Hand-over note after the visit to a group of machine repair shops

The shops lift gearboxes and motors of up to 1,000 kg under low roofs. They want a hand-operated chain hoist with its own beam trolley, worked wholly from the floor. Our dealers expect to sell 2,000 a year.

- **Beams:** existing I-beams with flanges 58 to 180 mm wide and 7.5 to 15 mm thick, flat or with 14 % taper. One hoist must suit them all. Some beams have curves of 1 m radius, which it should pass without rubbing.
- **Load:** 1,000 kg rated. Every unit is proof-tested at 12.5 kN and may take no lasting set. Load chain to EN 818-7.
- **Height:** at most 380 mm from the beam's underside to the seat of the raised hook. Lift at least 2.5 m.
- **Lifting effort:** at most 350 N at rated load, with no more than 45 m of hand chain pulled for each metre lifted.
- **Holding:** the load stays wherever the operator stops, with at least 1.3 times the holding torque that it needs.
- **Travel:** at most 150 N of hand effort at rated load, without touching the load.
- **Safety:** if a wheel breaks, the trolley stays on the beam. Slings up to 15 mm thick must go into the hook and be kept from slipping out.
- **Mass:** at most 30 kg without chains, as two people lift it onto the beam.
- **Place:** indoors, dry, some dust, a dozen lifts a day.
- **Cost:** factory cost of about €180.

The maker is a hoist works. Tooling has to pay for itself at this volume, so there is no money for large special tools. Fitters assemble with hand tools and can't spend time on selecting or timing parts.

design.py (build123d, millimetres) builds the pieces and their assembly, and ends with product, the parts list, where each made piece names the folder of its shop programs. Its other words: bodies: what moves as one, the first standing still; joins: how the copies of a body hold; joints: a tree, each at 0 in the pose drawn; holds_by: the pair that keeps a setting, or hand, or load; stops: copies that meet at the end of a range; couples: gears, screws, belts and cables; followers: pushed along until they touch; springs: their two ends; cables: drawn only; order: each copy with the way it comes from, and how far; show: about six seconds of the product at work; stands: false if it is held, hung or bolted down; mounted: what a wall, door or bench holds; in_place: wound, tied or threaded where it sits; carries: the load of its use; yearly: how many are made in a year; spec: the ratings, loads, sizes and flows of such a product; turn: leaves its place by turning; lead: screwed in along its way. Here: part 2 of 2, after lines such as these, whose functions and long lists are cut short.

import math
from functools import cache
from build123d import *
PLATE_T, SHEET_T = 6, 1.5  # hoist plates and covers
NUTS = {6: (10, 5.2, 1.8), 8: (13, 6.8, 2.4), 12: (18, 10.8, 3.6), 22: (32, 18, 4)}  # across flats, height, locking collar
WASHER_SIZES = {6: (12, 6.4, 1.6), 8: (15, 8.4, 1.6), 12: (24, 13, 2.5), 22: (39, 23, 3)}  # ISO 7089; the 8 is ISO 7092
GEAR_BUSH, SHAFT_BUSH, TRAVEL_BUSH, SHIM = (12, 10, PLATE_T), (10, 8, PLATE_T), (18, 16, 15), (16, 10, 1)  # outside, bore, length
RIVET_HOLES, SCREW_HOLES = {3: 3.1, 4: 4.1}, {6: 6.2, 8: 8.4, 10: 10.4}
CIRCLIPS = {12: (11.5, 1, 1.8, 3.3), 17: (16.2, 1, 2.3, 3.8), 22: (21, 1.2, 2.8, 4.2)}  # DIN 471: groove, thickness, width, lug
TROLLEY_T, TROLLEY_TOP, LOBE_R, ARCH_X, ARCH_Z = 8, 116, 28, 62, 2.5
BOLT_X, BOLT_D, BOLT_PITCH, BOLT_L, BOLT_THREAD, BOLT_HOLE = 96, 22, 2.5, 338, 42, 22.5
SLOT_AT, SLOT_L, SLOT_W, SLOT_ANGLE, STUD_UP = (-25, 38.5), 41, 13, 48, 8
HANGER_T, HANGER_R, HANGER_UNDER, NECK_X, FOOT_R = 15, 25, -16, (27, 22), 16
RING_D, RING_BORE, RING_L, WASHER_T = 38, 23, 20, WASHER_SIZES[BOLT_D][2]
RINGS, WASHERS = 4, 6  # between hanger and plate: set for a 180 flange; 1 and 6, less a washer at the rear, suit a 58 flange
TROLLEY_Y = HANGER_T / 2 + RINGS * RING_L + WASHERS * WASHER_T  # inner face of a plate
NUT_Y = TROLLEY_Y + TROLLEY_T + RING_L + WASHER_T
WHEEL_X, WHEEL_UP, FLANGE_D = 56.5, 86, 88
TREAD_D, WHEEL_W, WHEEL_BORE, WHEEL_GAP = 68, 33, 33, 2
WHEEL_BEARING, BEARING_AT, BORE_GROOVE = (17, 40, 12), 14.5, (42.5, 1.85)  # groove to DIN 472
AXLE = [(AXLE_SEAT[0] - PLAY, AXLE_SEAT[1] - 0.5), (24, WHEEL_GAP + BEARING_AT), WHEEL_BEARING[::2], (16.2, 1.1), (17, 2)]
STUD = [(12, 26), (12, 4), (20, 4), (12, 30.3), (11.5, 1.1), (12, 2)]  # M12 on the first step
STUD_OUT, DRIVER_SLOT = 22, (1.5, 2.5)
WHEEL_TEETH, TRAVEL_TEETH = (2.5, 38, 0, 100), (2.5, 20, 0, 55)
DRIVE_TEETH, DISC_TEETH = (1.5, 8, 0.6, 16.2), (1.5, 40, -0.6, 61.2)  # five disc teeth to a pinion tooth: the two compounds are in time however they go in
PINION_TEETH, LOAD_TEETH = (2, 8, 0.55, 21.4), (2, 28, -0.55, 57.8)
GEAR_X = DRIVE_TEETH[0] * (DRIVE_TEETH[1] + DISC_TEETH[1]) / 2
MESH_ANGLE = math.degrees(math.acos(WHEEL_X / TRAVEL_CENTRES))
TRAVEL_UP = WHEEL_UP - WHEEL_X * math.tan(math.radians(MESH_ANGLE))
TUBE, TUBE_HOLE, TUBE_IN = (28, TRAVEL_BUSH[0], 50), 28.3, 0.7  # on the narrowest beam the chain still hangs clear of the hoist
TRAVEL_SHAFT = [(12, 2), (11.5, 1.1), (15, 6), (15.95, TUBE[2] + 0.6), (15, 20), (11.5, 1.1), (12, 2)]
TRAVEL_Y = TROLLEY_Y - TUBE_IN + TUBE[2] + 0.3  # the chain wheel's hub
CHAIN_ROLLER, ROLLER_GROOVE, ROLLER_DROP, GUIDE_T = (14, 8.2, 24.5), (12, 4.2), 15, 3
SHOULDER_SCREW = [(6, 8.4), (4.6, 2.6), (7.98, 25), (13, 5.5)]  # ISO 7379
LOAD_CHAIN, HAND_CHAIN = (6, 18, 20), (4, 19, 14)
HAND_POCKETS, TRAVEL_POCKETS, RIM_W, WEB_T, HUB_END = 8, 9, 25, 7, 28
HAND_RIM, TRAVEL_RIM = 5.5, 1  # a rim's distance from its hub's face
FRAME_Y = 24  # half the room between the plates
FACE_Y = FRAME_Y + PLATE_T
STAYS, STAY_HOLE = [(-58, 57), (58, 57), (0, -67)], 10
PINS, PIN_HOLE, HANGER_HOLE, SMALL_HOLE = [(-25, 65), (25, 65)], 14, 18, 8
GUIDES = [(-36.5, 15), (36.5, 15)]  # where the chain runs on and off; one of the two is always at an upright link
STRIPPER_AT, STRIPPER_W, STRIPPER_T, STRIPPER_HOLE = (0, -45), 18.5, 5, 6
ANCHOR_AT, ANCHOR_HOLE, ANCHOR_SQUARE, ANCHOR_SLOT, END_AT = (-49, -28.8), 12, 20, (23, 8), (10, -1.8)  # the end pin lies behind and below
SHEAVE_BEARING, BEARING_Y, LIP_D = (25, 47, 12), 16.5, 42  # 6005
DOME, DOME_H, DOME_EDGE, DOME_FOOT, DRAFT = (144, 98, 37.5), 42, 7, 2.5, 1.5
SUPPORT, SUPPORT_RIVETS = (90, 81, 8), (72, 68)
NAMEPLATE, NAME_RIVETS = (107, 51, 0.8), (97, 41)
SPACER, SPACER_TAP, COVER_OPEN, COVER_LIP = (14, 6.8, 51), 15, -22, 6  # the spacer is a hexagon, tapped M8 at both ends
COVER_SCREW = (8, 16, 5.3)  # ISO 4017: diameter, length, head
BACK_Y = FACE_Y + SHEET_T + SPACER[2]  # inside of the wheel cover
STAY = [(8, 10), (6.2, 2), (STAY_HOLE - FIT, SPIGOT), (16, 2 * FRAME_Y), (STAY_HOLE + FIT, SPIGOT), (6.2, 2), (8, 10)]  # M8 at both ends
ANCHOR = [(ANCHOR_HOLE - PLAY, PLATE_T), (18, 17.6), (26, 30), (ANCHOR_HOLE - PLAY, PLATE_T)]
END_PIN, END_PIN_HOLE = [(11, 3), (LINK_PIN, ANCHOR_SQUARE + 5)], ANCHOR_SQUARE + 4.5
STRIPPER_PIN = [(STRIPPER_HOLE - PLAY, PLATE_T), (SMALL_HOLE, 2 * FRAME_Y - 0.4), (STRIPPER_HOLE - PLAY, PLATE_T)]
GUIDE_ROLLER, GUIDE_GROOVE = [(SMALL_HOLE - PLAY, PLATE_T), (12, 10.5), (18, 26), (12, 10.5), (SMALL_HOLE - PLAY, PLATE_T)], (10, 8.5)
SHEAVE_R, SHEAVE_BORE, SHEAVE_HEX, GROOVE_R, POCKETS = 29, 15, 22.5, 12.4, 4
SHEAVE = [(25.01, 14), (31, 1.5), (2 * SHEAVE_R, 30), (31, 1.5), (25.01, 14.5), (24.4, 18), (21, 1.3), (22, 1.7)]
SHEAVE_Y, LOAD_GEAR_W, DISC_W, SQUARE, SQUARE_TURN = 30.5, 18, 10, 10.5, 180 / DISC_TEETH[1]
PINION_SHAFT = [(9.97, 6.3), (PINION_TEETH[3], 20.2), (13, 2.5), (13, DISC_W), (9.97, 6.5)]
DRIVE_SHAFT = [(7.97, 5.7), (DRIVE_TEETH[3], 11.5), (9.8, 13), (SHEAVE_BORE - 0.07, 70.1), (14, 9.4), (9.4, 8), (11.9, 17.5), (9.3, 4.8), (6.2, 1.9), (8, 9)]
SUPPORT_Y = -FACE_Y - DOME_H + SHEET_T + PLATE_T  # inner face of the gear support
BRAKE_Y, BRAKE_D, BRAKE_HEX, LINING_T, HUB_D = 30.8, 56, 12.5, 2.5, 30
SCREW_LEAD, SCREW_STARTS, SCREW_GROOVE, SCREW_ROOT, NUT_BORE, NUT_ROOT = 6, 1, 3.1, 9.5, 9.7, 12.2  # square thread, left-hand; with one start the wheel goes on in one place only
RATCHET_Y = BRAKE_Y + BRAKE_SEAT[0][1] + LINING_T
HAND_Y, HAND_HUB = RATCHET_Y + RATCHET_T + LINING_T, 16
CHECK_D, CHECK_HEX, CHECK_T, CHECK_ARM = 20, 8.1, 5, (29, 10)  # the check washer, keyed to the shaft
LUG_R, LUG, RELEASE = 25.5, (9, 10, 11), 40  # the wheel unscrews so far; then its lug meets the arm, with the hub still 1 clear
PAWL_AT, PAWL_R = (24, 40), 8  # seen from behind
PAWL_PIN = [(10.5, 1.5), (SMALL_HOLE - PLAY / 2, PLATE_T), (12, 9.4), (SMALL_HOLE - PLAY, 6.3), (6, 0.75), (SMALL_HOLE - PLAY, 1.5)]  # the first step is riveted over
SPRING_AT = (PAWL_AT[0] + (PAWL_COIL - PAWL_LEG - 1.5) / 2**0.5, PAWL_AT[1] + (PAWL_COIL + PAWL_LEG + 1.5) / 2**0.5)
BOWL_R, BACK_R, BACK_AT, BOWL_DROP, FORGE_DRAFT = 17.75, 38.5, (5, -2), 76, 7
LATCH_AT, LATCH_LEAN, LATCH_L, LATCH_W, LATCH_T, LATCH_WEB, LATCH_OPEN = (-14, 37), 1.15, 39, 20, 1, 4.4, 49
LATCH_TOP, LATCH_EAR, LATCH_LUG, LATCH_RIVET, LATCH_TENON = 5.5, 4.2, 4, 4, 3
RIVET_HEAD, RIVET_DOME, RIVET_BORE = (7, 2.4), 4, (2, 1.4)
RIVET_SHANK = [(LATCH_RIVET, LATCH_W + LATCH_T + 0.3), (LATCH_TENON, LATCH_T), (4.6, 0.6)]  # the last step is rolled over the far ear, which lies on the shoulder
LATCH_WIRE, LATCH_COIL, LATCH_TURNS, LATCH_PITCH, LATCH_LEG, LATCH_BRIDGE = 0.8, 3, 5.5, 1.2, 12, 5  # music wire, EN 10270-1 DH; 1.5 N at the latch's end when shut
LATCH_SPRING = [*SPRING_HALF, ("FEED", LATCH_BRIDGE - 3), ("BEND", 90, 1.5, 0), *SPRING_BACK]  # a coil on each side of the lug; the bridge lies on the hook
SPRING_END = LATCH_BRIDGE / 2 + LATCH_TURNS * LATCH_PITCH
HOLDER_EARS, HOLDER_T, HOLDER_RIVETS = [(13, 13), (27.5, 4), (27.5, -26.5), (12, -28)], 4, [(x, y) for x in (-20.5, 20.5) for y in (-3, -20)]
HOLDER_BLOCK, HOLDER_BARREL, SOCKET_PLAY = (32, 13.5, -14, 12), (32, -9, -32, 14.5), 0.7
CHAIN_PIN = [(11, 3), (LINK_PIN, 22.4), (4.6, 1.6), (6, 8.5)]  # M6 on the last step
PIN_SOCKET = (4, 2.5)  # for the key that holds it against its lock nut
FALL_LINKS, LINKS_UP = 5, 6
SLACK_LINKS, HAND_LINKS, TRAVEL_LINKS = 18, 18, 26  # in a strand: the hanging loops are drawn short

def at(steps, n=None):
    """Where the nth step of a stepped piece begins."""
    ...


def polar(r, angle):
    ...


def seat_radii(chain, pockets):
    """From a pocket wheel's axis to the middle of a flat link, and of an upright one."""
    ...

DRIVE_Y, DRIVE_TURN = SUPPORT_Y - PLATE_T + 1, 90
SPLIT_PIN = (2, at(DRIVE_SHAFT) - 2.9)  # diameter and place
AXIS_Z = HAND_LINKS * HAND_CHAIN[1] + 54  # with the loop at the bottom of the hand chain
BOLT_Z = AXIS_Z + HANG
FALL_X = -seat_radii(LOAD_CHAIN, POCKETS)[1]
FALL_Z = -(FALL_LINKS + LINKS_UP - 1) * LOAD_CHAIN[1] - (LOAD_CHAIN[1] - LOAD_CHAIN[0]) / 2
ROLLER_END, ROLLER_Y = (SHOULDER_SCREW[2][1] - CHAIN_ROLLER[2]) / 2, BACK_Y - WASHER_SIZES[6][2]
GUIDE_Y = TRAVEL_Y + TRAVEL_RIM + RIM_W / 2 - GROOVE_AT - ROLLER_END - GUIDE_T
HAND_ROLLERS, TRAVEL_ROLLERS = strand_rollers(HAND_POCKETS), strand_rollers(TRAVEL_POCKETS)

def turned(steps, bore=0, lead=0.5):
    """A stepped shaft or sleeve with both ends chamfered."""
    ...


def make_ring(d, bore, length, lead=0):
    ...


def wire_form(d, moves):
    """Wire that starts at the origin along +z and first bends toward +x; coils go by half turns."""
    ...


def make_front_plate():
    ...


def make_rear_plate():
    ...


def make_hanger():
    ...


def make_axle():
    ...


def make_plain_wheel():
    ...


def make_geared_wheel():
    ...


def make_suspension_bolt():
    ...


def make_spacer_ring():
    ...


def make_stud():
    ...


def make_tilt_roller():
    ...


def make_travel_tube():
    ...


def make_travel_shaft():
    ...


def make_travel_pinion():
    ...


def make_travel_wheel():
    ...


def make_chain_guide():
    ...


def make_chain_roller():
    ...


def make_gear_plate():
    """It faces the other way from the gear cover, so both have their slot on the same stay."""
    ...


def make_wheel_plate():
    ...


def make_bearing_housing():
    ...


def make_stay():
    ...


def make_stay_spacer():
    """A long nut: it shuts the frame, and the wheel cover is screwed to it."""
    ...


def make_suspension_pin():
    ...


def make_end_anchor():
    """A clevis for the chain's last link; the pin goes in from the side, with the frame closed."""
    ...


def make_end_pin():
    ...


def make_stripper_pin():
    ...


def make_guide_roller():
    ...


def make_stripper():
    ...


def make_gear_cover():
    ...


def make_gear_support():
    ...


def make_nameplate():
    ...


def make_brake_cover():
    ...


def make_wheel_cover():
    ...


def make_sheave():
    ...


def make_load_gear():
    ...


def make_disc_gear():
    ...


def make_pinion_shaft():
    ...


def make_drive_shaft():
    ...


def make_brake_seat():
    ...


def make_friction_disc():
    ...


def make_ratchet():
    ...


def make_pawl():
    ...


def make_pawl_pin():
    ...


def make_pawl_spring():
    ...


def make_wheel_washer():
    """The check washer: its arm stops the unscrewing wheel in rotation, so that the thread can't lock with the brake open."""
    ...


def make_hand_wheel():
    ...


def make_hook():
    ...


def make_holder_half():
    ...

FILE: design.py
def make_chain_pin():
    across, depth = PIN_SOCKET
    with BuildPart() as pin:
        add(turned(CHAIN_PIN, lead=0.7))
        with BuildSketch():
            RegularPolygon(across / 2, 6, major_radius=False)
        extrude(amount=depth, mode=Mode.SUBTRACT)
        Cylinder(across / 2 - 0.05, 2 * (depth + 1), mode=Mode.SUBTRACT)
    return pin.part

def latch_cheek():
    """Seen from the side: the web runs on past the cheeks as a tongue."""
    edge = 2 * LATCH_T - LATCH_WEB
    with BuildSketch() as cheek:
        Polygon((-LATCH_WEB, -LATCH_TOP), (-LATCH_WEB, -LATCH_L), (edge + 0.5, -LATCH_L), (edge + 0.5, -31.5), (3.5, -29.5), (2.5, -20), (2.8, -7), (LATCH_EAR, 0), (edge, 0), (edge, -LATCH_TOP), align=None)
    return cheek.sketch


def make_latch():
    with BuildPart() as latch:
        with BuildSketch(Plane.XZ):
            with Locations((10 - LATCH_WEB, 0)):
                RectangleRounded(20, LATCH_W + 2 * LATCH_T, 2 * LATCH_T)
                RectangleRounded(20 - 2 * LATCH_T, LATCH_W, LATCH_T, mode=Mode.SUBTRACT)
        extrude(amount=LATCH_L, both=True)
        extrude(latch_cheek(), amount=LATCH_W, both=True, mode=Mode.INTERSECT)
        with Locations([(0, 0, s * (LATCH_W + LATCH_T) / 2) for s in (-1, 1)]):
            Cylinder(LATCH_EAR, LATCH_T)
        Hole(RIVET_HOLES[LATCH_TENON] / 2)
        with Locations((0, 0, LATCH_W / 2 + LATCH_T)):
            Hole(RIVET_HOLES[LATCH_RIVET] / 2, LATCH_T)
    return latch.part


def latch_rivet(shank):
    """A shouldered rivet with a hollow tail; z = 0 lies under its head."""
    (head, height), (bore, depth) = RIVET_HEAD, RIVET_BORE
    with BuildPart() as rivet:
        Cylinder(head / 2, height, align=(Align.CENTER, Align.CENTER, Align.MAX))
        with Locations((0, 0, RIVET_DOME - height)):
            Sphere(RIVET_DOME, mode=Mode.INTERSECT)
        add(turned(shank, lead=0))
        with Locations((0, 0, at(shank))):
            Hole(bore / 2, at(shank) - at(RIVET_SHANK) + depth)
    return rivet.part


def make_latch_rivet():
    return latch_rivet(RIVET_SHANK)


def make_latch_spring():
    return wire_form(LATCH_WIRE, LATCH_SPRING)


# Bought parts

def make_chain(chain, start, course, flat=False):
    """Links in the xz plane, upright and flat in turn; course: each link's heading, and its lean about x."""
    wire, pitch, width = chain
    with BuildPart() as link:
        with BuildSketch(mode=Mode.PRIVATE) as middle:
            SlotOverall(pitch + wire + 0.06, width - wire)
        with BuildSketch(middle.wire() ^ 0):
            Circle(wire / 2)
        sweep(path=middle.wire())
    links, spot = [], Vector(start[0], 0, start[1])
    for heading, lean in course:
        turn = Rot(lean, -heading, 0)
        step = (turn * Pos(pitch + wire if flat else pitch - wire, 0, 0)).position
        links.append(Pos(spot + step / 2) * turn * Rot(0 if flat else 90, 0, 0) * link.part.solid())
        spot, flat = spot + step, not flat
    return Part(links)


def make_load_fall():
    return make_chain(LOAD_CHAIN, (FALL_X, FALL_Z), [(90, 0)] * FALL_LINKS)


def make_load_chain():
    """Over the sheave, down behind the hook and up to the end pin."""
    over = [(90, 0)] * LINKS_UP + [(45, 0), (0, 0), (-45, 0), (-90, 0), (-90, 0)]
    slack = [(a, 6.97) for a in [-90] * (SLACK_LINKS - 1) + [-110, -135, -162, 162, 135, 110]] + [(90, 5.2)] * (SLACK_LINKS - 1)  # the loop hangs plumb, and the hook pushes it aside
    return make_chain(LOAD_CHAIN, (FALL_X, FALL_Z + FALL_LINKS * LOAD_CHAIN[1] - LOAD_CHAIN[0]), over + slack, True)


def make_endless_chain(pockets, strand):
    headings = [-180 * k / pockets for k in range(2 * pockets)]
    for k, way in ((pockets // 2 + pockets + 1, 90), (pockets // 2 + 1, -90)):
        headings[k:k] = [way] * strand
    start = (-(HAND_CHAIN[1] + HAND_CHAIN[0]) / 2, seat_radii(HAND_CHAIN, pockets)[0])
    return make_chain(HAND_CHAIN, start, [(a, 0) for a in headings], True)


@cache
def make_nut(d, lock=False):
    """ISO 4032; with its locking collar, ISO 7040 or DIN 980."""
    across, height, collar = NUTS[d]
    with BuildPart() as nut:
        with BuildSketch():
            RegularPolygon(across / 2, 6, major_radius=False)
        extrude(amount=height)
        with BuildSketch(Plane.XZ):
            Polygon((0, 0), (across / 2, 0), (0.6 * across, across / 16), (0.6 * across, height - across / 16), (across / 2, height), (0, height), align=None)
        revolve(axis=Axis.Z, mode=Mode.INTERSECT)
        if lock:
            with Locations((0, 0, height + collar / 2)):
                Cone(0.47 * across, 0.4 * across, collar)
        Hole(d / 2)
    return nut.part


@cache
def make_cover_screw():
    d, length, head = COVER_SCREW
    with BuildPart() as screw:
        with BuildSketch():
            RegularPolygon(NUTS[d][0] / 2, 6, major_radius=False)
        extrude(amount=head)
        Cylinder(d / 2, length, align=(Align.CENTER, Align.CENTER, Align.MAX))
    return screw.part


def make_race(bore, d, width, outer):
    """One ring of a sealed ball bearing."""
    split = bore + 0.32 * (d - bore)
    return make_ring(d, split + 0.5, width) if outer else make_ring(split, bore, width)


@cache
def make_rivet(d, grip):
    with BuildPart() as rivet:
        with BuildSketch(Plane.XZ):
            with BuildLine():
                RadiusArc((0, 0.6 * d), (0.875 * d, 0), 0.94 * d)
                Polyline((0.875 * d, 0), (d / 2, 0), (d / 2, -grip), (0.875 * d, -grip))
                RadiusArc((0.875 * d, -grip), (0, -grip - 0.6 * d), 0.94 * d)
                Line((0, -grip - 0.6 * d), (0, 0.6 * d))
            make_face()
        revolve(axis=Axis.Z)
    return rivet.part


@cache
def make_circlip(groove, thick, width, lug, way=1):
    """DIN 471; with way -1, DIN 472."""
    r = groove / 2
    with BuildPart() as clip:
        with BuildSketch():
            Circle(r + max(way * width, 0))
            Circle(r + min(way * width, 0), mode=Mode.SUBTRACT)
            with PolarLocations(r + way * lug / 2, 2, -108, 72):
                Circle(lug / 2 - 0.05)
                Circle(lug / 5, mode=Mode.SUBTRACT)
            with Locations((0, -r)):
                Rectangle(0.6 * r - lug / 2, r, mode=Mode.SUBTRACT)
        extrude(amount=thick)
    return clip.part


def make_e_clip():
    with BuildPart() as clip:
        add(make_ring(12, 6, 0.7))
        with Locations((-5, 0)):
            Box(10, 5.2, 2, mode=Mode.SUBTRACT)
    return clip.part


@cache
def make_shoulder_screw():
    with BuildPart() as screw:
        add(turned(SHOULDER_SCREW))
        with BuildSketch(screw.faces().sort_by(Axis.Z)[-1]):
            RegularPolygon(2, 6, major_radius=False)
        extrude(amount=-3.3, mode=Mode.SUBTRACT)
    return screw.part


@cache
def make_split_pin():
    """With its legs spread behind the shaft."""
    with BuildPart() as pin:
        Cylinder(0.87, 8.6, rotation=(90, 0, 0))
        with Locations((0, 5.5, 0)):
            Torus(1.3, 0.5)
        with Locations((0, -4, 0)), PolarLocations(0, 2, -150, 240):
            Box(7, 0.8, 1.2, align=(Align.MIN, Align.CENTER, Align.CENTER))
    return pin.part


def front(x, y, z, turn=0):
    """A place whose z points to the viewer."""
    return Pos(x, y, z) * Rot(90, 0, turn)


def back(x, y, z, turn=0):
    """A place whose z points away from the viewer."""
    return Pos(x, y, z) * Rot(-90, 0, 180 + turn)


def outward(side, x, y, z, turn=0):
    return (back if side > 0 else front)(x, side * y, z, turn)

SIDES = (-1, 1)
WHEEL_Z, TRAVEL_Z, PIN_Z = BOLT_Z + WHEEL_UP, BOLT_Z + TRAVEL_UP, AXIS_Z + FALL_Z + (CHAIN_PIN[1][0] - LOAD_CHAIN[0]) / 2
STUD_X, STUD_Z = SLOT_AT[0] + polar(STUD_UP, SLOT_ANGLE)[0], BOLT_Z + SLOT_AT[1] + polar(STUD_UP, SLOT_ANGLE)[1]
LATCH_X, LATCH_Z = FALL_X + LATCH_AT[0], PIN_Z - BOWL_DROP + LATCH_AT[1]

if __name__ == "__main__":
    ring, washer, big_nut, stay_nut = make_spacer_ring(), make_ring(*WASHER_SIZES[BOLT_D]), make_nut(BOLT_D, True), make_nut(8, True)
    clip = {d: make_circlip(*sizes) for d, sizes in CIRCLIPS.items()}
    bolt_ends = [(s, x) for s in SIDES for x in (-BOLT_X, BOLT_X)]
    hubs = [outward(-s, x, WHEEL_GAP - TROLLEY_Y, WHEEL_Z) for s in SIDES for x in (-WHEEL_X, WHEEL_X)]
    mesh = [a + 180 + (180 + a * TRAVEL_TEETH[1]) / WHEEL_TEETH[1] for a in (180 - MESH_ANGLE, MESH_ANGLE)]

    stud = back(STUD_X, -TROLLEY_Y - TROLLEY_T - STUD_OUT, STUD_Z)
    travel = back(0, TRAVEL_Y - at(TRAVEL_SHAFT, 4), TRAVEL_Z)
    screws = [front(x, ROLLER_Y, AXIS_Z + z) for x, z in HAND_ROLLERS] + [back(x, GUIDE_Y + GUIDE_T, TRAVEL_Z + z) for x, z in TRAVEL_ROLLERS]
    sheave, drive = front(0, SHEAVE_Y, AXIS_Z) * Rot(0, 0, 180 / POCKETS), back(0, DRIVE_Y, AXIS_Z, DRIVE_TURN)
    compounds = [front(s * GEAR_X, -FRAME_Y, AXIS_Z, 180) for s in SIDES]
    dome, block = front(0, -FACE_Y - DOME_H, AXIS_Z), front(FALL_X, 0, PIN_Z)
    end_pin = Pos(ANCHOR_AT[0] - ANCHOR_SQUARE / 2 - END_PIN[0][1], END_AT[0], AXIS_Z + ANCHOR_AT[1] + END_AT[1]) * Rot(0, 90, -90)
    pawl_pin, latch = back(-PAWL_AT[0], FRAME_Y - PAWL_PIN[0][1], AXIS_Z + PAWL_AT[1]), front(LATCH_X, 0, LATCH_Z, LATCH_LEAN)
    bearings = [outward(s, 0, BEARING_Y, AXIS_Z) for s in SIDES]
    cover_holes = [outward(s, x, y + SHEET_T, AXIS_Z + z) for s, y in ((-1, FACE_Y), (1, BACK_Y)) for x, z in STAYS]
    corners = lambda w, h: [Pos(a * w / 2, b * h / 2) for a in SIDES for b in SIDES]
    assembly = Compound(children=[
        front(0, -TROLLEY_Y - TROLLEY_T, BOLT_Z) * make_front_plate(),  # Front plate-1
        back(0, TROLLEY_Y + TROLLEY_T, BOLT_Z) * make_rear_plate(),  # Rear plate-1
        front(0, HANGER_T / 2, BOLT_Z) * make_hanger(),  # Hanger-1
        *[back(x, -BOLT_L / 2, BOLT_Z) * make_suspension_bolt() for x in (-BOLT_X, BOLT_X)],  # Suspension bolt
        *[outward(s, x, y, BOLT_Z) * ring for y in [HANGER_T / 2 + k * RING_L for k in range(RINGS)] + [TROLLEY_Y + TROLLEY_T] for s, x in bolt_ends],  # Spacer ring
        *[outward(s, x, y - WASHER_T, BOLT_Z) * washer for y in [TROLLEY_Y - k * WASHER_T for k in range(WASHERS)][::-1] + [NUT_Y] for s, x in bolt_ends],  # Spacer washer
        *[outward(s, x, NUT_Y, BOLT_Z, 30 * (x > 0)) * big_nut for s, x in bolt_ends],  # Suspension nut
        *[hub * Pos(0, 0, -WHEEL_GAP - AXLE[0][1]) * make_axle() for hub in hubs],  # Axle
        *[hub * make_plain_wheel() for hub in hubs[:2]],  # Plain wheel
        *[hub * Rot(0, 0, a) * make_geared_wheel() for hub, a in zip(hubs[2:], mesh)],  # Geared wheel
        *[hub * Pos(0, 0, BEARING_AT) * make_race(*WHEEL_BEARING, False) for hub in hubs],  # Wheel bearing inner
        *[hub * Pos(0, 0, BEARING_AT) * make_race(*WHEEL_BEARING, True) for hub in hubs],  # Wheel bearing outer
        *[hub * Pos(0, 0, BEARING_AT + WHEEL_BEARING[2]) * clip[17] for hub in hubs],  # Axle circlip
        *[hub * Pos(0, 0, BEARING_AT + WHEEL_BEARING[2]) * make_circlip(BORE_GROOVE[0], 1.75, 3.9, 5.8, -1) for hub in hubs],  # Wheel circlip
        stud * Rot(0, 0, -SLOT_ANGLE) * make_stud(),  # Anti-tilt stud-1
        front(STUD_X, -TROLLEY_Y - TROLLEY_T, STUD_Z) * make_ring(*WASHER_SIZES[12]),  # Stud washer-1
        front(STUD_X, -TROLLEY_Y - TROLLEY_T - WASHER_SIZES[12][2], STUD_Z, 30) * make_nut(12, True),  # Stud nut-1
        stud * Pos(0, 0, at(STUD, 3) + 0.15) * make_tilt_roller(),  # Anti-tilt roller-1
        *[place * clip[12] for place in (stud * Pos(0, 0, at(STUD, 4)), travel * Pos(0, 0, at(TRAVEL_SHAFT, 1) + 0.1), travel * Pos(0, 0, at(TRAVEL_SHAFT, 5)))],  # Small circlip
        back(0, TROLLEY_Y - TUBE_IN, TRAVEL_Z) * make_travel_tube(),  # Travel tube-1
        *[back(0, TROLLEY_Y - TUBE_IN + y, TRAVEL_Z) * make_ring(*TRAVEL_BUSH) for y in (0, TUBE[2] - TRAVEL_BUSH[2])],  # Travel bush
        travel * make_travel_shaft(),  # Travel shaft-1
        front(0, TROLLEY_Y - TUBE_IN - 0.3, TRAVEL_Z) * make_travel_pinion(),  # Travel pinion-1
        back(0, TRAVEL_Y, TRAVEL_Z, 90) * make_travel_wheel(),  # Travel wheel-1
        back(0, GUIDE_Y, TRAVEL_Z) * make_chain_guide(),  # Chain guide-1
        Pos(0, TRAVEL_Y + TRAVEL_RIM + RIM_W / 2, TRAVEL_Z) * make_endless_chain(TRAVEL_POCKETS, TRAVEL_LINKS),  # Travel chain-1
        *[place * Pos(0, 0, -at(SHOULDER_SCREW, 2)) * make_shoulder_screw() for place in screws],  # Roller screw
        *[place * Pos(0, 0, ROLLER_END) * make_chain_roller() for place in screws],  # Chain roller
        *[back(x, ROLLER_Y, AXIS_Z + z) * make_ring(*WASHER_SIZES[6]) for x, z in HAND_ROLLERS],  # Roller washer
        *[place * Rot(180, 0, 0) * Pos(0, 0, grip) * make_nut(6, True) for place, grip in zip(screws, [BACK_Y + SHEET_T - ROLLER_Y] * 2 + [GUIDE_T] * 2)],  # Roller nut
        back(0, -FACE_Y, AXIS_Z) * make_gear_plate(),  # Gear plate-1
        front(0, FACE_Y, AXIS_Z) * make_wheel_plate(),  # Wheel plate-1
        *[back(x, -FRAME_Y - at(STAY, 3), AXIS_Z + z) * make_stay() for x, z in STAYS],  # Stay
        *[back(x, FACE_Y + SHEET_T, AXIS_Z + z) * make_stay_spacer() for x, z in STAYS],  # Stay spacer
        *[place * make_ring(*WASHER_SIZES[8]) for place in cover_holes],  # Stay washer
        *[place * Pos(0, 0, WASHER_SIZES[8][2]) * stay_nut for place in cover_holes[:3]],  # Stay nut
        *[place * Pos(0, 0, WASHER_SIZES[8][2]) * make_cover_screw() for place in cover_holes[3:]],  # Cover screw
        *[outward(-s, x, -FACE_Y, AXIS_Z + z) * make_suspension_pin() for s, (x, z) in zip(SIDES, PINS)],  # Suspension pin
        back(ANCHOR_AT[0], -at(ANCHOR) / 2, AXIS_Z + ANCHOR_AT[1]) * make_end_anchor(),  # End anchor-1
        end_pin * make_end_pin(),  # End pin-1
        *[back(x, -at(GUIDE_ROLLER) / 2, AXIS_Z + z) * make_guide_roller() for x, z in GUIDES],  # Guide roller
        front(0, STRIPPER_T / 2, AXIS_Z) * make_stripper(),  # Stripper-1
        back(0, -at(STRIPPER_PIN) / 2, AXIS_Z + STRIPPER_AT[1]) * make_stripper_pin(),  # Stripper pin-1
        *[place * make_bearing_housing() for place in bearings],  # Bearing housing
        *[place * make_race(*SHEAVE_BEARING, False) for place in bearings],  # Sheave bearing inner
        *[place * make_race(*SHEAVE_BEARING, True) for place in bearings],  # Sheave bearing outer
        sheave * make_sheave(),  # Load sheave-1
        sheave * Pos(0, 0, at(SHEAVE, 5)) * make_load_gear(),  # Load gear-1
        sheave * Pos(0, 0, at(SHEAVE, 6)) * clip[22],  # Sheave circlip-1
        *[place * make_pinion_shaft() for place in compounds],  # Pinion shaft
        *[place * Pos(0, 0, at(PINION_SHAFT, 3)) * Rot(0, 0, SQUARE_TURN) * make_disc_gear() for place in compounds],  # Disc gear
        *[place * Pos(0, 0, at(PINION_SHAFT, 4)) * make_ring(*SHIM) for place in compounds],  # Gear shim
        *[front(s * GEAR_X, y, AXIS_Z) * make_ring(*GEAR_BUSH) for y in (-FRAME_Y, SUPPORT_Y) for s in SIDES],  # Gear bush
        front(0, SUPPORT_Y, AXIS_Z) * make_ring(*SHAFT_BUSH),  # Shaft bush-1
        front(0, -FACE_Y, AXIS_Z) * make_gear_cover(),  # Gear cover-1
        front(0, SUPPORT_Y, AXIS_Z) * make_gear_support(),  # Gear support-1
        *[dome * place * make_rivet(4, SHEET_T + PLATE_T) for place in corners(*SUPPORT_RIVETS)],  # Support rivet
        dome * make_nameplate(),  # Nameplate-1
        *[dome * place * Pos(0, 0, NAMEPLATE[2]) * make_rivet(3, SHEET_T + NAMEPLATE[2]) for place in corners(*NAME_RIVETS)],  # Nameplate rivet
        drive * make_drive_shaft(),  # Drive shaft-1
        back(0, BRAKE_Y, AXIS_Z, DRIVE_TURN) * make_brake_seat(),  # Brake seat-1
        *[back(0, y - LINING_T, AXIS_Z) * make_friction_disc() for y in (RATCHET_Y, HAND_Y)],  # Friction disc
        back(0, RATCHET_Y, AXIS_Z) * make_ratchet(),  # Ratchet-1
        pawl_pin * make_pawl_pin(),  # Pawl pin-1
        pawl_pin * Pos(0, 0, at(PAWL_PIN, 3) + 0.15) * make_pawl(),  # Pawl-1
        pawl_pin * Pos(0, 0, at(PAWL_PIN, 4)) * make_e_clip(),  # Pawl clip-1
        back(-SPRING_AT[0], FACE_Y - 5, AXIS_Z + SPRING_AT[1], -45) * make_pawl_spring(),  # Pawl spring-1
        back(0, FACE_Y, AXIS_Z) * make_brake_cover(),  # Brake cover-1
        back(0, HAND_Y, AXIS_Z, DRIVE_TURN) * make_hand_wheel(),  # Hand wheel-1
        drive * Pos(0, 0, at(DRIVE_SHAFT, 7)) * make_wheel_washer(),  # Wheel washer-1
        drive * Pos(0, 0, at(DRIVE_SHAFT, 7) + CHECK_T) * make_nut(8),  # Wheel nut-1
        *[place * make_split_pin() for place in (drive * Pos(0, 0, SPLIT_PIN[1]), end_pin * Pos(0, 0, END_PIN_HOLE))],  # Split pin
        Pos(0, HAND_Y + HAND_RIM + RIM_W / 2, AXIS_Z) * make_endless_chain(HAND_POCKETS, HAND_LINKS),  # Hand chain-1
        back(0, FACE_Y + SHEET_T, AXIS_Z) * make_wheel_cover(),  # Wheel cover-1
        Pos(0, 0, AXIS_Z) * make_load_chain(),  # Load chain-1
        Pos(0, 0, AXIS_Z) * make_load_fall(),  # Load fall-1
        *[block * Rot(0, a, 0) * make_holder_half() for a in (0, 180)],  # Holder half
        *[block * Pos(x, z, HOLDER_T) * make_rivet(4, 2 * HOLDER_T) for x, z in HOLDER_RIVETS],  # Holder rivet
        back(FALL_X, -HOLDER_BLOCK[3] - CHAIN_PIN[0][1], PIN_Z) * make_chain_pin(),  # Chain pin-1
        back(FALL_X, HOLDER_BLOCK[3], PIN_Z) * make_nut(6, True),  # Chain pin nut-1
        block * Pos(0, -BOWL_DROP) * make_hook(),  # Hook-1
        latch * make_latch(),  # Latch-1
        back(LATCH_X, LATCH_W / 2 - at(RIVET_SHANK, 1), LATCH_Z) * make_latch_rivet(),  # Latch rivet-1
        latch * Pos(-LATCH_COIL, -LATCH_LEG, SPRING_END) * Rot(-90, 0, 0) * make_latch_spring(),  # Latch spring-1
    ])


def copies(piece, *numbers):
    return [f"{piece}-{n}" for n in numbers or (1,)]


def made(piece, material, finish, **more):
    return piece, {"folder": piece.lower().replace(" ", "_").replace("-", "_"), "material": material, "finish": finish, **more}


def bought(piece, name, finish, **more):
    return piece, {"bought": name, "finish": finish, **more}


def thread(d, pitch, z0, z1, male=True):
    return {"male": male, "d": d, "pitch": pitch, "from": [0, 0, z0], "to": [0, 0, z1]}


def hinge(name, x, z, on="frame", **more):
    return {"name": name, "type": "hinge", "on": on, "moves": name, "at": [x, 0, z], "axis": [0, 1, 0], **more}


def put(names, way=None, travel=60):
    return {"put": names, "from": way, "travel": travel} if way else {"put": names}


def group(name, steps, way, travel=60):
    return [{"group": name, "steps": steps}, put(["@" + name], way, travel)]


def wheel_steps(n, wheel, way):
    inside = [put([wheel]), put([f"Wheel bearing outer-{n}", f"Wheel bearing inner-{n}"], way), put(copies("Wheel circlip", n), way)]
    return [*group(f"wheel {n}", inside, way), put(copies("Axle circlip", n), way)]


def stack(piece, layers):
    """Rings or washers, layer by layer, on all four ends of the bolts."""
    return [put(copies(piece, 4 * k + n, 4 * k + n + 1), way, 180) for k in layers for n, way in ((1, FRONT), (3, BACK))]


FRONT, BACK, UP, DOWN, LEFT = [0, -1, 0], [0, 1, 0], [0, 0, 1], [0, 0, -1], [-1, 0, 0]
ORANGE, BLACK, ZINC, YELLOW, BRIGHT = "#f87a12 paint", "blackened steel", "zinc steel", "#c8b464 zinc steel", "steel"
MILD, S355, SHEET, C45, ALLOY, CASE = "mild steel S235", "structural steel S355", "steel DC01", "steel C45", "alloy steel 42CrMo4", "case-hardening steel 16MnCr5"
FREE, IRON = "free-cutting steel 11SMnPb30", "cast iron"
WHEELS = copies("Plain wheel", 1, 2) + copies("Geared wheel", 1, 2)
STAGES = -DRIVE_TEETH[1] / DISC_TEETH[1], -PINION_TEETH[1] / LOAD_TEETH[1]
LIFT = 2 * POCKETS * LOAD_CHAIN[1] / 360  # mm a degree of the sheave

STROKE, RISE, RATED = 3000, 102, 9810
TURNS = 1 / (LIFT * STAGES[0] * STAGES[1])  # degrees of the hand wheel for each mm of lift
LOAD_CHAIN_NAME = "load chain 6 x 18, grade 80, EN 818-7, 3.4 m, 1000 kg"

product = {
    "name": "1 t hand chain hoist on a geared beam trolley",
    "yearly": 2000,
    "pieces": dict([
        made("Front plate", S355, ORANGE), made("Rear plate", S355, ORANGE),  # the cold-forming grade S355MC
        made("Hanger", S355, ORANGE), made("Axle", S355, ORANGE),
        made("Plain wheel", C45, ORANGE), made("Geared wheel", C45, ORANGE), made("Spacer ring", MILD, BLACK),
        made("Suspension bolt", ALLOY, BLACK, threads=[thread(BOLT_D, BOLT_PITCH, 0, BOLT_THREAD), thread(BOLT_D, BOLT_PITCH, BOLT_L - BOLT_THREAD, BOLT_L)]),

        made("Anti-tilt stud", C45, BLACK), made("Anti-tilt roller", C45, BLACK),
        made("Travel tube", S355, ORANGE), made("Travel shaft", C45, BLACK), made("Travel pinion", C45, BLACK), made("Travel wheel", IRON, ORANGE),
        made("Chain guide", S355, ORANGE), made("Chain roller", FREE, ZINC),
        made("Gear plate", S355, ORANGE), made("Wheel plate", S355, ORANGE), made("Bearing housing", C45, BLACK),
        made("Stay", ALLOY, YELLOW, threads=[thread(8, 1.25, at(STAY, n), at(STAY, n + 1)) for n in (0, 6)]),
        made("Stay spacer", MILD, ZINC, threads=[thread(8, 1.25, z, z + SPACER_TAP, False) for z in (0, SPACER[2] - SPACER_TAP)]),
        made("Suspension pin", ALLOY, BLACK), made("End anchor", ALLOY, BLACK), made("End pin", ALLOY, BLACK),
        made("Guide roller", C45, BLACK), made("Stripper", S355, BLACK), made("Stripper pin", C45, BLACK),
        made("Gear cover", SHEET, ORANGE), made("Gear support", S355, BLACK), made("Nameplate", "aluminium 5052-H32", "aluminium"),
        made("Brake cover", SHEET, ORANGE), made("Wheel cover", SHEET, ORANGE),
        made("Load sheave", ALLOY, BRIGHT), made("Load gear", CASE, BRIGHT), made("Disc gear", CASE, BRIGHT), made("Pinion shaft", CASE, BRIGHT),
        made("Drive shaft", CASE, BRIGHT), made("Hand wheel", IRON, "black paint"), made("Wheel washer", C45, BLACK),
        made("Brake seat", C45, BRIGHT), made("Ratchet", C45, BRIGHT), made("Pawl", C45, BLACK),
        made("Friction disc", "bakelite", "dark brown plastic"),  # asbestos-free, resin-bonded friction lining, coefficient 0.35
        made("Pawl pin", S355, BLACK, set=True), made("Pawl spring", "spring steel", BLACK, flexible=True),
        made("Hook", ALLOY, ORANGE), made("Holder half", ALLOY, ORANGE), made("Chain pin", ALLOY, BLACK),
        made("Latch", S355, YELLOW), made("Latch spring", "spring steel", BLACK, flexible=True), made("Latch rivet", MILD, YELLOW, set=True),
        bought("Load chain", LOAD_CHAIN_NAME, BLACK, material="alloy steel"), bought("Load fall", LOAD_CHAIN_NAME, BLACK, material="alloy steel"),  # both are one chain
        bought("Hand chain", "endless hand chain 4 x 19, 5 m", ZINC, material="mild steel"), bought("Travel chain", "endless hand chain 4 x 19, 5.5 m", ZINC, material="mild steel"),
        bought("Suspension nut", "all-metal lock nut DIN 980 V M22, class 10", BLACK, material="steel", threads=[thread(BOLT_D, BOLT_PITCH, 0, NUTS[BOLT_D][1], False)]),
        bought("Spacer washer", "plain washer ISO 7089 22, 23 x 39 x 3", BLACK, material="steel"),
        *[bought(f"{piece} bearing {ring}", name, BRIGHT) for piece, name in (("Wheel", "BEARING 6203"), ("Sheave", "BEARING 6005")) for ring in ("inner", "outer")],
        *[bought(f"{piece} circlip", name, BLACK, material="spring steel", flexible=True) for piece, name in (
            ("Small", "shaft circlip DIN 471 12 x 1"), ("Axle", "shaft circlip DIN 471 17 x 1"), ("Sheave", "shaft circlip DIN 471 22 x 1.2"), ("Wheel", "bore circlip DIN 472 40 x 1.75"))],
        *[bought(f"{piece} bush", f"wrapped composite bush {size}", "tin-plated steel", material="mild steel strip with sintered bronze and PTFE lining") for piece, size in (
            ("Travel", "16 x 18 x 15"), ("Gear", "10 x 12 x 6"), ("Shaft", "8 x 10 x 6"))],
        bought("Gear shim", "shim ring 10 x 16 x 1, steel, DIN 988", BRIGHT, material="steel"),
        bought("Roller screw", "socket shoulder screw ISO 7379 8 x 25, M6, class 12.9", BLACK, material="alloy steel", threads=[thread(6, 1, 0, at(SHOULDER_SCREW, 1))]),
        bought("Split pin", "split pin ISO1234 2 x 16, zinc-plated steel", ZINC, material="mild steel", flexible=True),  # it goes in straight and its legs are then spread
        bought("Stud washer", "ISO7089 M12", ZINC), bought("Stud nut", "ISO7040 M12", ZINC), bought("Roller washer", "ISO7089 M6", ZINC), bought("Roller nut", "ISO7040 M6", ZINC),
        bought("Stay washer", "plain washer ISO 7092 8, 8.4 x 15 x 1.6", YELLOW, material="steel"),
        bought("Cover screw", "self-locking hexagon screw ISO 4017 M8 x 16, class 8.8, with polyamide patch DIN 267-28", YELLOW, material="steel", threads=[thread(8, 1.25, 0, -COVER_SCREW[1])]),
        bought("Wheel nut", "ISO4032 M8", ZINC), bought("Chain pin nut", "ISO7040 M6", ZINC),
        bought("Stay nut", "ISO7040 M8", YELLOW), bought("Pawl clip", "DIN6799 6", BLACK, flexible=True),
        bought("Support rivet", "RIVET 4x7.5", ORANGE), bought("Nameplate rivet", "RIVET 3x2.3", "aluminium"), bought("Holder rivet", "RIVET 4x8", ORANGE),
    ]),
    "bodies": {
        "frame": ["Gear plate-1"],  # the chains run over their wheels, and the end anchor swings in line with its chain
        **{f"wheel {n}": [wheel, f"Wheel bearing outer-{n}", f"Wheel circlip-{n}"] for n, wheel in enumerate(WHEELS, 1)},
        **{f"roller {n}": copies("Chain roller", n) for n in (1, 2, 3, 4)},
        **{f"compound {n}": [f"Pinion shaft-{n}", f"Disc gear-{n}", f"Gear shim-{n}"] for n in (1, 2)},
        "stud": ["Anti-tilt stud-1", "Stud washer-1", "Stud nut-1", "Small circlip-1"], "tilt roller": ["Anti-tilt roller-1"],
        "travel": ["Travel shaft-1", "Travel pinion-1", "Travel wheel-1", *copies("Small circlip", 2, 3)],
        "drive": ["Drive shaft-1", "Brake seat-1", *copies("Friction disc", 1, 2), "Wheel washer-1", "Wheel nut-1", "Split pin-1"],  # the friction discs lie loose on the seat's hub
        "hand wheel": ["Hand wheel-1"], "ratchet": ["Ratchet-1"], "pawl": ["Pawl-1"], **{f"guide roller {n}": copies("Guide roller", n) for n in (1, 2)},
        "sheave": ["Load sheave-1", "Load gear-1", "Sheave circlip-1", *copies("Sheave bearing inner", 1, 2)],
        "block": [*copies("Holder half", 1, 2), *copies("Holder rivet", 1, 2, 3, 4), "Chain pin-1", "Chain pin nut-1", "Load fall-1"],
        "hook": ["Hook-1", "Latch spring-1"], "latch": ["Latch-1", "Latch rivet-1"],
    },
    "joins": [
        *[[f"Axle-{n}", "Front plate-1" if n < 3 else "Rear plate-1", "weld"] for n in (1, 2, 3, 4)],  # MIG fillets, inside
        ["Travel tube-1", "Rear plate-1", "weld"], ["Chain guide-1", "Travel tube-1", "weld"],  # MIG fillets
        *[[f"Wheel bearing outer-{n}", wheel, "press"] for n, wheel in enumerate(WHEELS, 1)],
        *[[f"Travel bush-{n}", "Travel tube-1", "press"] for n in (1, 2)],
        *[[f"Gear bush-{n}", "Gear plate-1" if n < 3 else "Gear support-1", "press"] for n in (1, 2, 3, 4)], ["Shaft bush-1", "Gear support-1", "press"],
        *[[f"Sheave bearing inner-{n}", "Load sheave-1", "press"] for n in (1, 2)],
        ["Bearing housing-1", "Gear plate-1", "press"], *[[name, "Wheel plate-1", "press"] for name in ("Bearing housing-2", *copies("Stay", 1, 2, 3))],
        ["Pawl pin-1", "Wheel plate-1", "stake"], ["Latch rivet-1", "Latch-1", "stake"],
        *[[f"Stay spacer-{n}", f"Stay-{n}", "glue"] for n in (1, 2, 3)],  # high-strength anaerobic thread locker: the spacer stays on when its cover screw is undone
    ],
    "joints": [  # the trolley's width is set by moving rings and washers from inside its plates to outside
        *[hinge(f"wheel {n}", (-1) ** n * WHEEL_X, WHEEL_Z) for n in (1, 2, 3, 4)],
        hinge("travel", 0, TRAVEL_Z),
        *[hinge(f"roller {n}", -x, AXIS_Z + z) for n, (x, z) in zip((2, 1), HAND_ROLLERS)], *[hinge(f"roller {n}", x, TRAVEL_Z + z) for n, (x, z) in zip((3, 4), TRAVEL_ROLLERS)],
        {"name": "stud", "type": "slide", "on": "frame", "moves": "stud", "at": [STUD_X, -TROLLEY_Y, STUD_Z], "axis": [polar(1, SLOT_ANGLE)[0], 0, polar(1, SLOT_ANGLE)[1]],
         "range": [-SLOT_L / 2 - STUD_UP - 0.5, SLOT_L / 2 - STUD_UP + 0.5], "holds_by": ["Stud washer-1", "Front plate-1"]},
        hinge("tilt roller", STUD_X, STUD_Z, "stud"),
        hinge("drive", 0, AXIS_Z, range=[(RISE - STROKE) * TURNS, RISE * TURNS], holds_by=["Pawl-1", "Ratchet-1"]),  # through the friction discs, which the load clamps; they slip to lower
        hinge("hand wheel", 0, AXIS_Z, "drive", type="screw", pitch=-SCREW_LEAD, range=[-RELEASE, 0], holds_by=["Hand wheel-1", "Friction disc-2"]),
        hinge("ratchet", 0, AXIS_Z, "drive", holds_by=["Friction disc-1", "Ratchet-1"]),
        hinge("pawl", -PAWL_AT[0], AXIS_Z + PAWL_AT[1], range=[-12, 1]),
        *[hinge(f"compound {n}", s * GEAR_X, AXIS_Z) for n, s in zip((1, 2), SIDES)],
        hinge("sheave", 0, AXIS_Z), *[hinge(f"guide roller {n}", x, AXIS_Z + z) for n, (x, z) in enumerate(GUIDES, 1)],
        {"name": "lift", "type": "cord", "on": "frame", "moves": "block", "at": [FALL_X, 0, AXIS_Z], "axis": DOWN, "range": [-RISE, STROKE - RISE]},
        hinge("hook", FALL_X, PIN_Z, "block", axis=UP, after={"drive": -400 * TURNS}),  # it swivels at any height, pushing the slack chain aside
        hinge("latch", LATCH_X, LATCH_Z, "hook", range=[-LATCH_OPEN, 0]),
    ],
    "stops": [{"joint": "latch", "at": a, "between": ["Latch-1", "Hook-1"]} for a in (0, -LATCH_OPEN)] + [{"joint": "hand wheel", "at": -RELEASE, "between": ["Hand wheel-1", "Wheel washer-1"]}],
    "couples": [
        *[{"follows": f"wheel {n + 2}", "drive": "travel", "ratio": -TRAVEL_TEETH[1] / WHEEL_TEETH[1], "between": [f"Geared wheel-{n}", "Travel pinion-1"]} for n in (1, 2)],
        *[{"follows": f"compound {n}", "drive": "drive", "ratio": STAGES[0], "between": [f"Disc gear-{n}", "Drive shaft-1"]} for n in (1, 2)],
        {"follows": "sheave", "drive": "compound 1", "ratio": STAGES[1], "between": ["Load gear-1", "Pinion shaft-1"]},  # the second pinion takes half the load
        {"follows": "lift", "drive": "sheave", "ratio": -LIFT, "drum": "Load sheave-1"},
        # the rollers are idlers, which a chain turns only while it bears on them
        *[{"follows": f"roller {n}", "drive": "drive", "between": [f"Chain roller-{n}", "Hand wheel-1"], "belt": "Hand chain-1", "crossed": True} for n in (1, 2)],
        *[{"follows": f"roller {n}", "drive": "travel", "between": [f"Chain roller-{n}", "Travel wheel-1"], "belt": "Travel chain-1", "crossed": True} for n in (3, 4)],
    ],
    "followers": [{"joint": "pawl", "between": ["Pawl-1", "Ratchet-1"], "toward": 1}],
    "springs": [
        {"copy": "Pawl spring-1", "from": ["frame", [-SPRING_AT[0], FACE_Y - 2, AXIS_Z + SPRING_AT[1]]], "to": ["pawl", [17 - PAWL_AT[0], RATCHET_Y + 3, AXIS_Z + PAWL_AT[1] + PAWL_R]]},
        {"copy": "Latch spring-1", "from": ["hook", [LATCH_X + 7.3, 0, LATCH_Z - 7.5]], "to": ["latch", [LATCH_X - LATCH_COIL, SPRING_END, LATCH_Z - LATCH_LEG]]},
    ],
    "cables": [{"d": LOAD_CHAIN[0], "finish": BLACK, "through": [["frame", [FALL_X, 0, AXIS_Z], DOWN], ["block", [FALL_X, 0, AXIS_Z + FALL_Z + FALL_LINKS * LOAD_CHAIN[1]], DOWN]]}],  # chain paid out below the drawn length
    "order": [
        put(["Wheel plate-1"]), put(["Pawl pin-1"], BACK), put(["Bearing housing-2", *copies("Stay", 1, 2, 3), "Stripper pin-1"], FRONT, 90),
        *group("sheave", [put(["Load sheave-1"]), *[put([f"Sheave bearing inner-{n}", f"Sheave bearing outer-{n}"], way) for n, way in ((1, FRONT), (2, BACK))], put(["Stripper-1"], DOWN)], FRONT, 100),
        put(["End anchor-1", *copies("Guide roller", 1, 2), "Suspension pin-2"], FRONT, 90), put(["Hanger-1"], FRONT, 70), put(["Suspension pin-1"], FRONT, 70),
        *group("gear plate", [put(["Gear plate-1"]), put(["Bearing housing-1", *copies("Gear bush", 1, 2)], BACK)], FRONT, 90),
        put(["Load gear-1"], FRONT), put(["Sheave circlip-1"], FRONT), put(["Drive shaft-1"], FRONT, 160),
        put(copies("Pinion shaft", 1, 2), FRONT), put(copies("Disc gear", 1, 2), FRONT), put(copies("Gear shim", 1, 2), FRONT),
        *group("gear cover", [put(["Gear support-1"]), put([*copies("Gear bush", 3, 4), "Shaft bush-1"], BACK), put(["Gear cover-1"], FRONT), put(copies("Support rivet", 1, 2, 3, 4), FRONT),
                              put(["Nameplate-1"], FRONT), put(copies("Nameplate rivet", 1, 2, 3, 4), FRONT)], FRONT),
        put(copies("Stay washer", 1, 2, 3), FRONT), put(copies("Stay nut", 1, 2, 3), FRONT),
        *[put([name], BACK, 70) for name in ("Brake seat-1", "Friction disc-1", "Ratchet-1", "Friction disc-2", "Pawl spring-1", "Pawl-1")], put(["Pawl clip-1"], LEFT, 15),
        put(["Brake cover-1"], BACK, 70), put(copies("Stay spacer", 1, 2, 3), BACK, 70),
        {**put(["Hand wheel-1"], BACK, 36), "lead": -SCREW_LEAD, "at": [0, HAND_Y, AXIS_Z]}, put(["Wheel washer-1"], BACK), put(["Wheel nut-1"], BACK), put(["Split pin-1"], [1, 0, 0], 18),
        *group("wheel cover", [put(copies("Roller screw", 1, 2)), put(copies("Chain roller", 1, 2), BACK), put(copies("Roller washer", 1, 2), BACK), put(["Wheel cover-1"], BACK), put(copies("Roller nut", 1, 2), BACK)], BACK),
        put(copies("Stay washer", 4, 5, 6), BACK), put(copies("Cover screw", 1, 2, 3), BACK), {"put": ["Hand chain-1"], "in_place": "threaded"},  # then closed by its joining link
        {"put": ["Load chain-1", "Load fall-1"], "in_place": "threaded"}, put(["End pin-1"], LEFT), put(["Split pin-2"], DOWN, 18),
        *group("hook block", [put(["Hook-1"]), put(["Latch spring-1"], LEFT, 20),
                              {"put": ["Latch-1"], "turn": {"at": [LATCH_X, 0, LATCH_Z], "axis": BACK, "angle": -25}, "path": [[-11, 0, -4], [0, -30, 0]]}, put(["Latch rivet-1"], FRONT),  # set on its shoulder, so the latch stays free
                              put(["Holder half-1"], FRONT), put(["Holder half-2"], BACK), put(copies("Holder rivet", 1, 2, 3, 4), FRONT)], DOWN, 30),
        put(["Chain pin-1"], FRONT), put(["Chain pin nut-1"], BACK, 15),
        put(copies("Suspension bolt", 1, 2), FRONT, 200), *stack("Spacer ring", range(RINGS)), *stack("Spacer washer", range(WASHERS)),
        *group("front plate", [put(["Front plate-1"]), put(copies("Axle", 1, 2), BACK), *wheel_steps(1, WHEELS[0], BACK), *wheel_steps(2, WHEELS[1], BACK), put(["Anti-tilt stud-1"], BACK),
                               put(["Stud washer-1"], FRONT), put(["Stud nut-1"], FRONT), put(["Anti-tilt roller-1"], BACK), put(["Small circlip-1"], BACK)], FRONT, 120),
        *group("rear plate", [put(["Rear plate-1"]), put(copies("Axle", 3, 4), FRONT), put(["Travel tube-1"], BACK), put(["Chain guide-1"], BACK), put(["Travel bush-1"], FRONT), put(["Travel bush-2"], BACK),
                              *wheel_steps(3, WHEELS[2], FRONT), *wheel_steps(4, WHEELS[3], FRONT), put(["Travel shaft-1"], BACK, 90), put(["Travel pinion-1"], FRONT), put(["Small circlip-2"], FRONT),
                              put(["Travel wheel-1"], BACK), put(["Small circlip-3"], BACK), put(copies("Chain roller", 3, 4), BACK), put(copies("Roller screw", 3, 4), BACK),
                              put(copies("Roller nut", 3, 4), FRONT, 15)], BACK, 120),
        *stack("Spacer ring", [RINGS]), *stack("Spacer washer", [WASHERS]), *stack("Suspension nut", [0]),
        {"put": ["Travel chain-1"], "in_place": "threaded"},  # then closed by its joining link
    ],
    "show": [
        {"move": {"latch": -LATCH_OPEN}, "seconds": 0.5}, {"move": {"latch": 0}, "seconds": 0.3},
        {"move": {"drive": 90 * TURNS}, "seconds": 2.2, "steady": True},
        {"move": {"travel": 360 * WHEEL_TEETH[1] / TRAVEL_TEETH[1], "wheel 1": -360, "wheel 2": -360}, "seconds": 1.2},  # the beam turns the plain wheels
        {"move": {"hand wheel": -20}, "seconds": 0.2},
        {"move": {"drive": 0, "ratchet": 90 * TURNS}, "seconds": 2, "steady": True}, {"move": {"hand wheel": 0}, "seconds": 0.2},
    ],
    "carries": [{"on": ["Hook-1"], "newtons": RATED}],
    "spec": {"work": [{"drive": "drive", "by": "hand", "out": "lift", "travel": STROKE, "newtons": RATED}], "loads": [{"on": "Hook-1", "newtons": RATED}],
             "size": [2 * (BOLT_X + LOBE_R), 353, None], "grams": 25400},  # with the chains as drawn
    "stands": False,
    "mounted": WHEELS,  # they roll on the lower flange of an I-beam
}
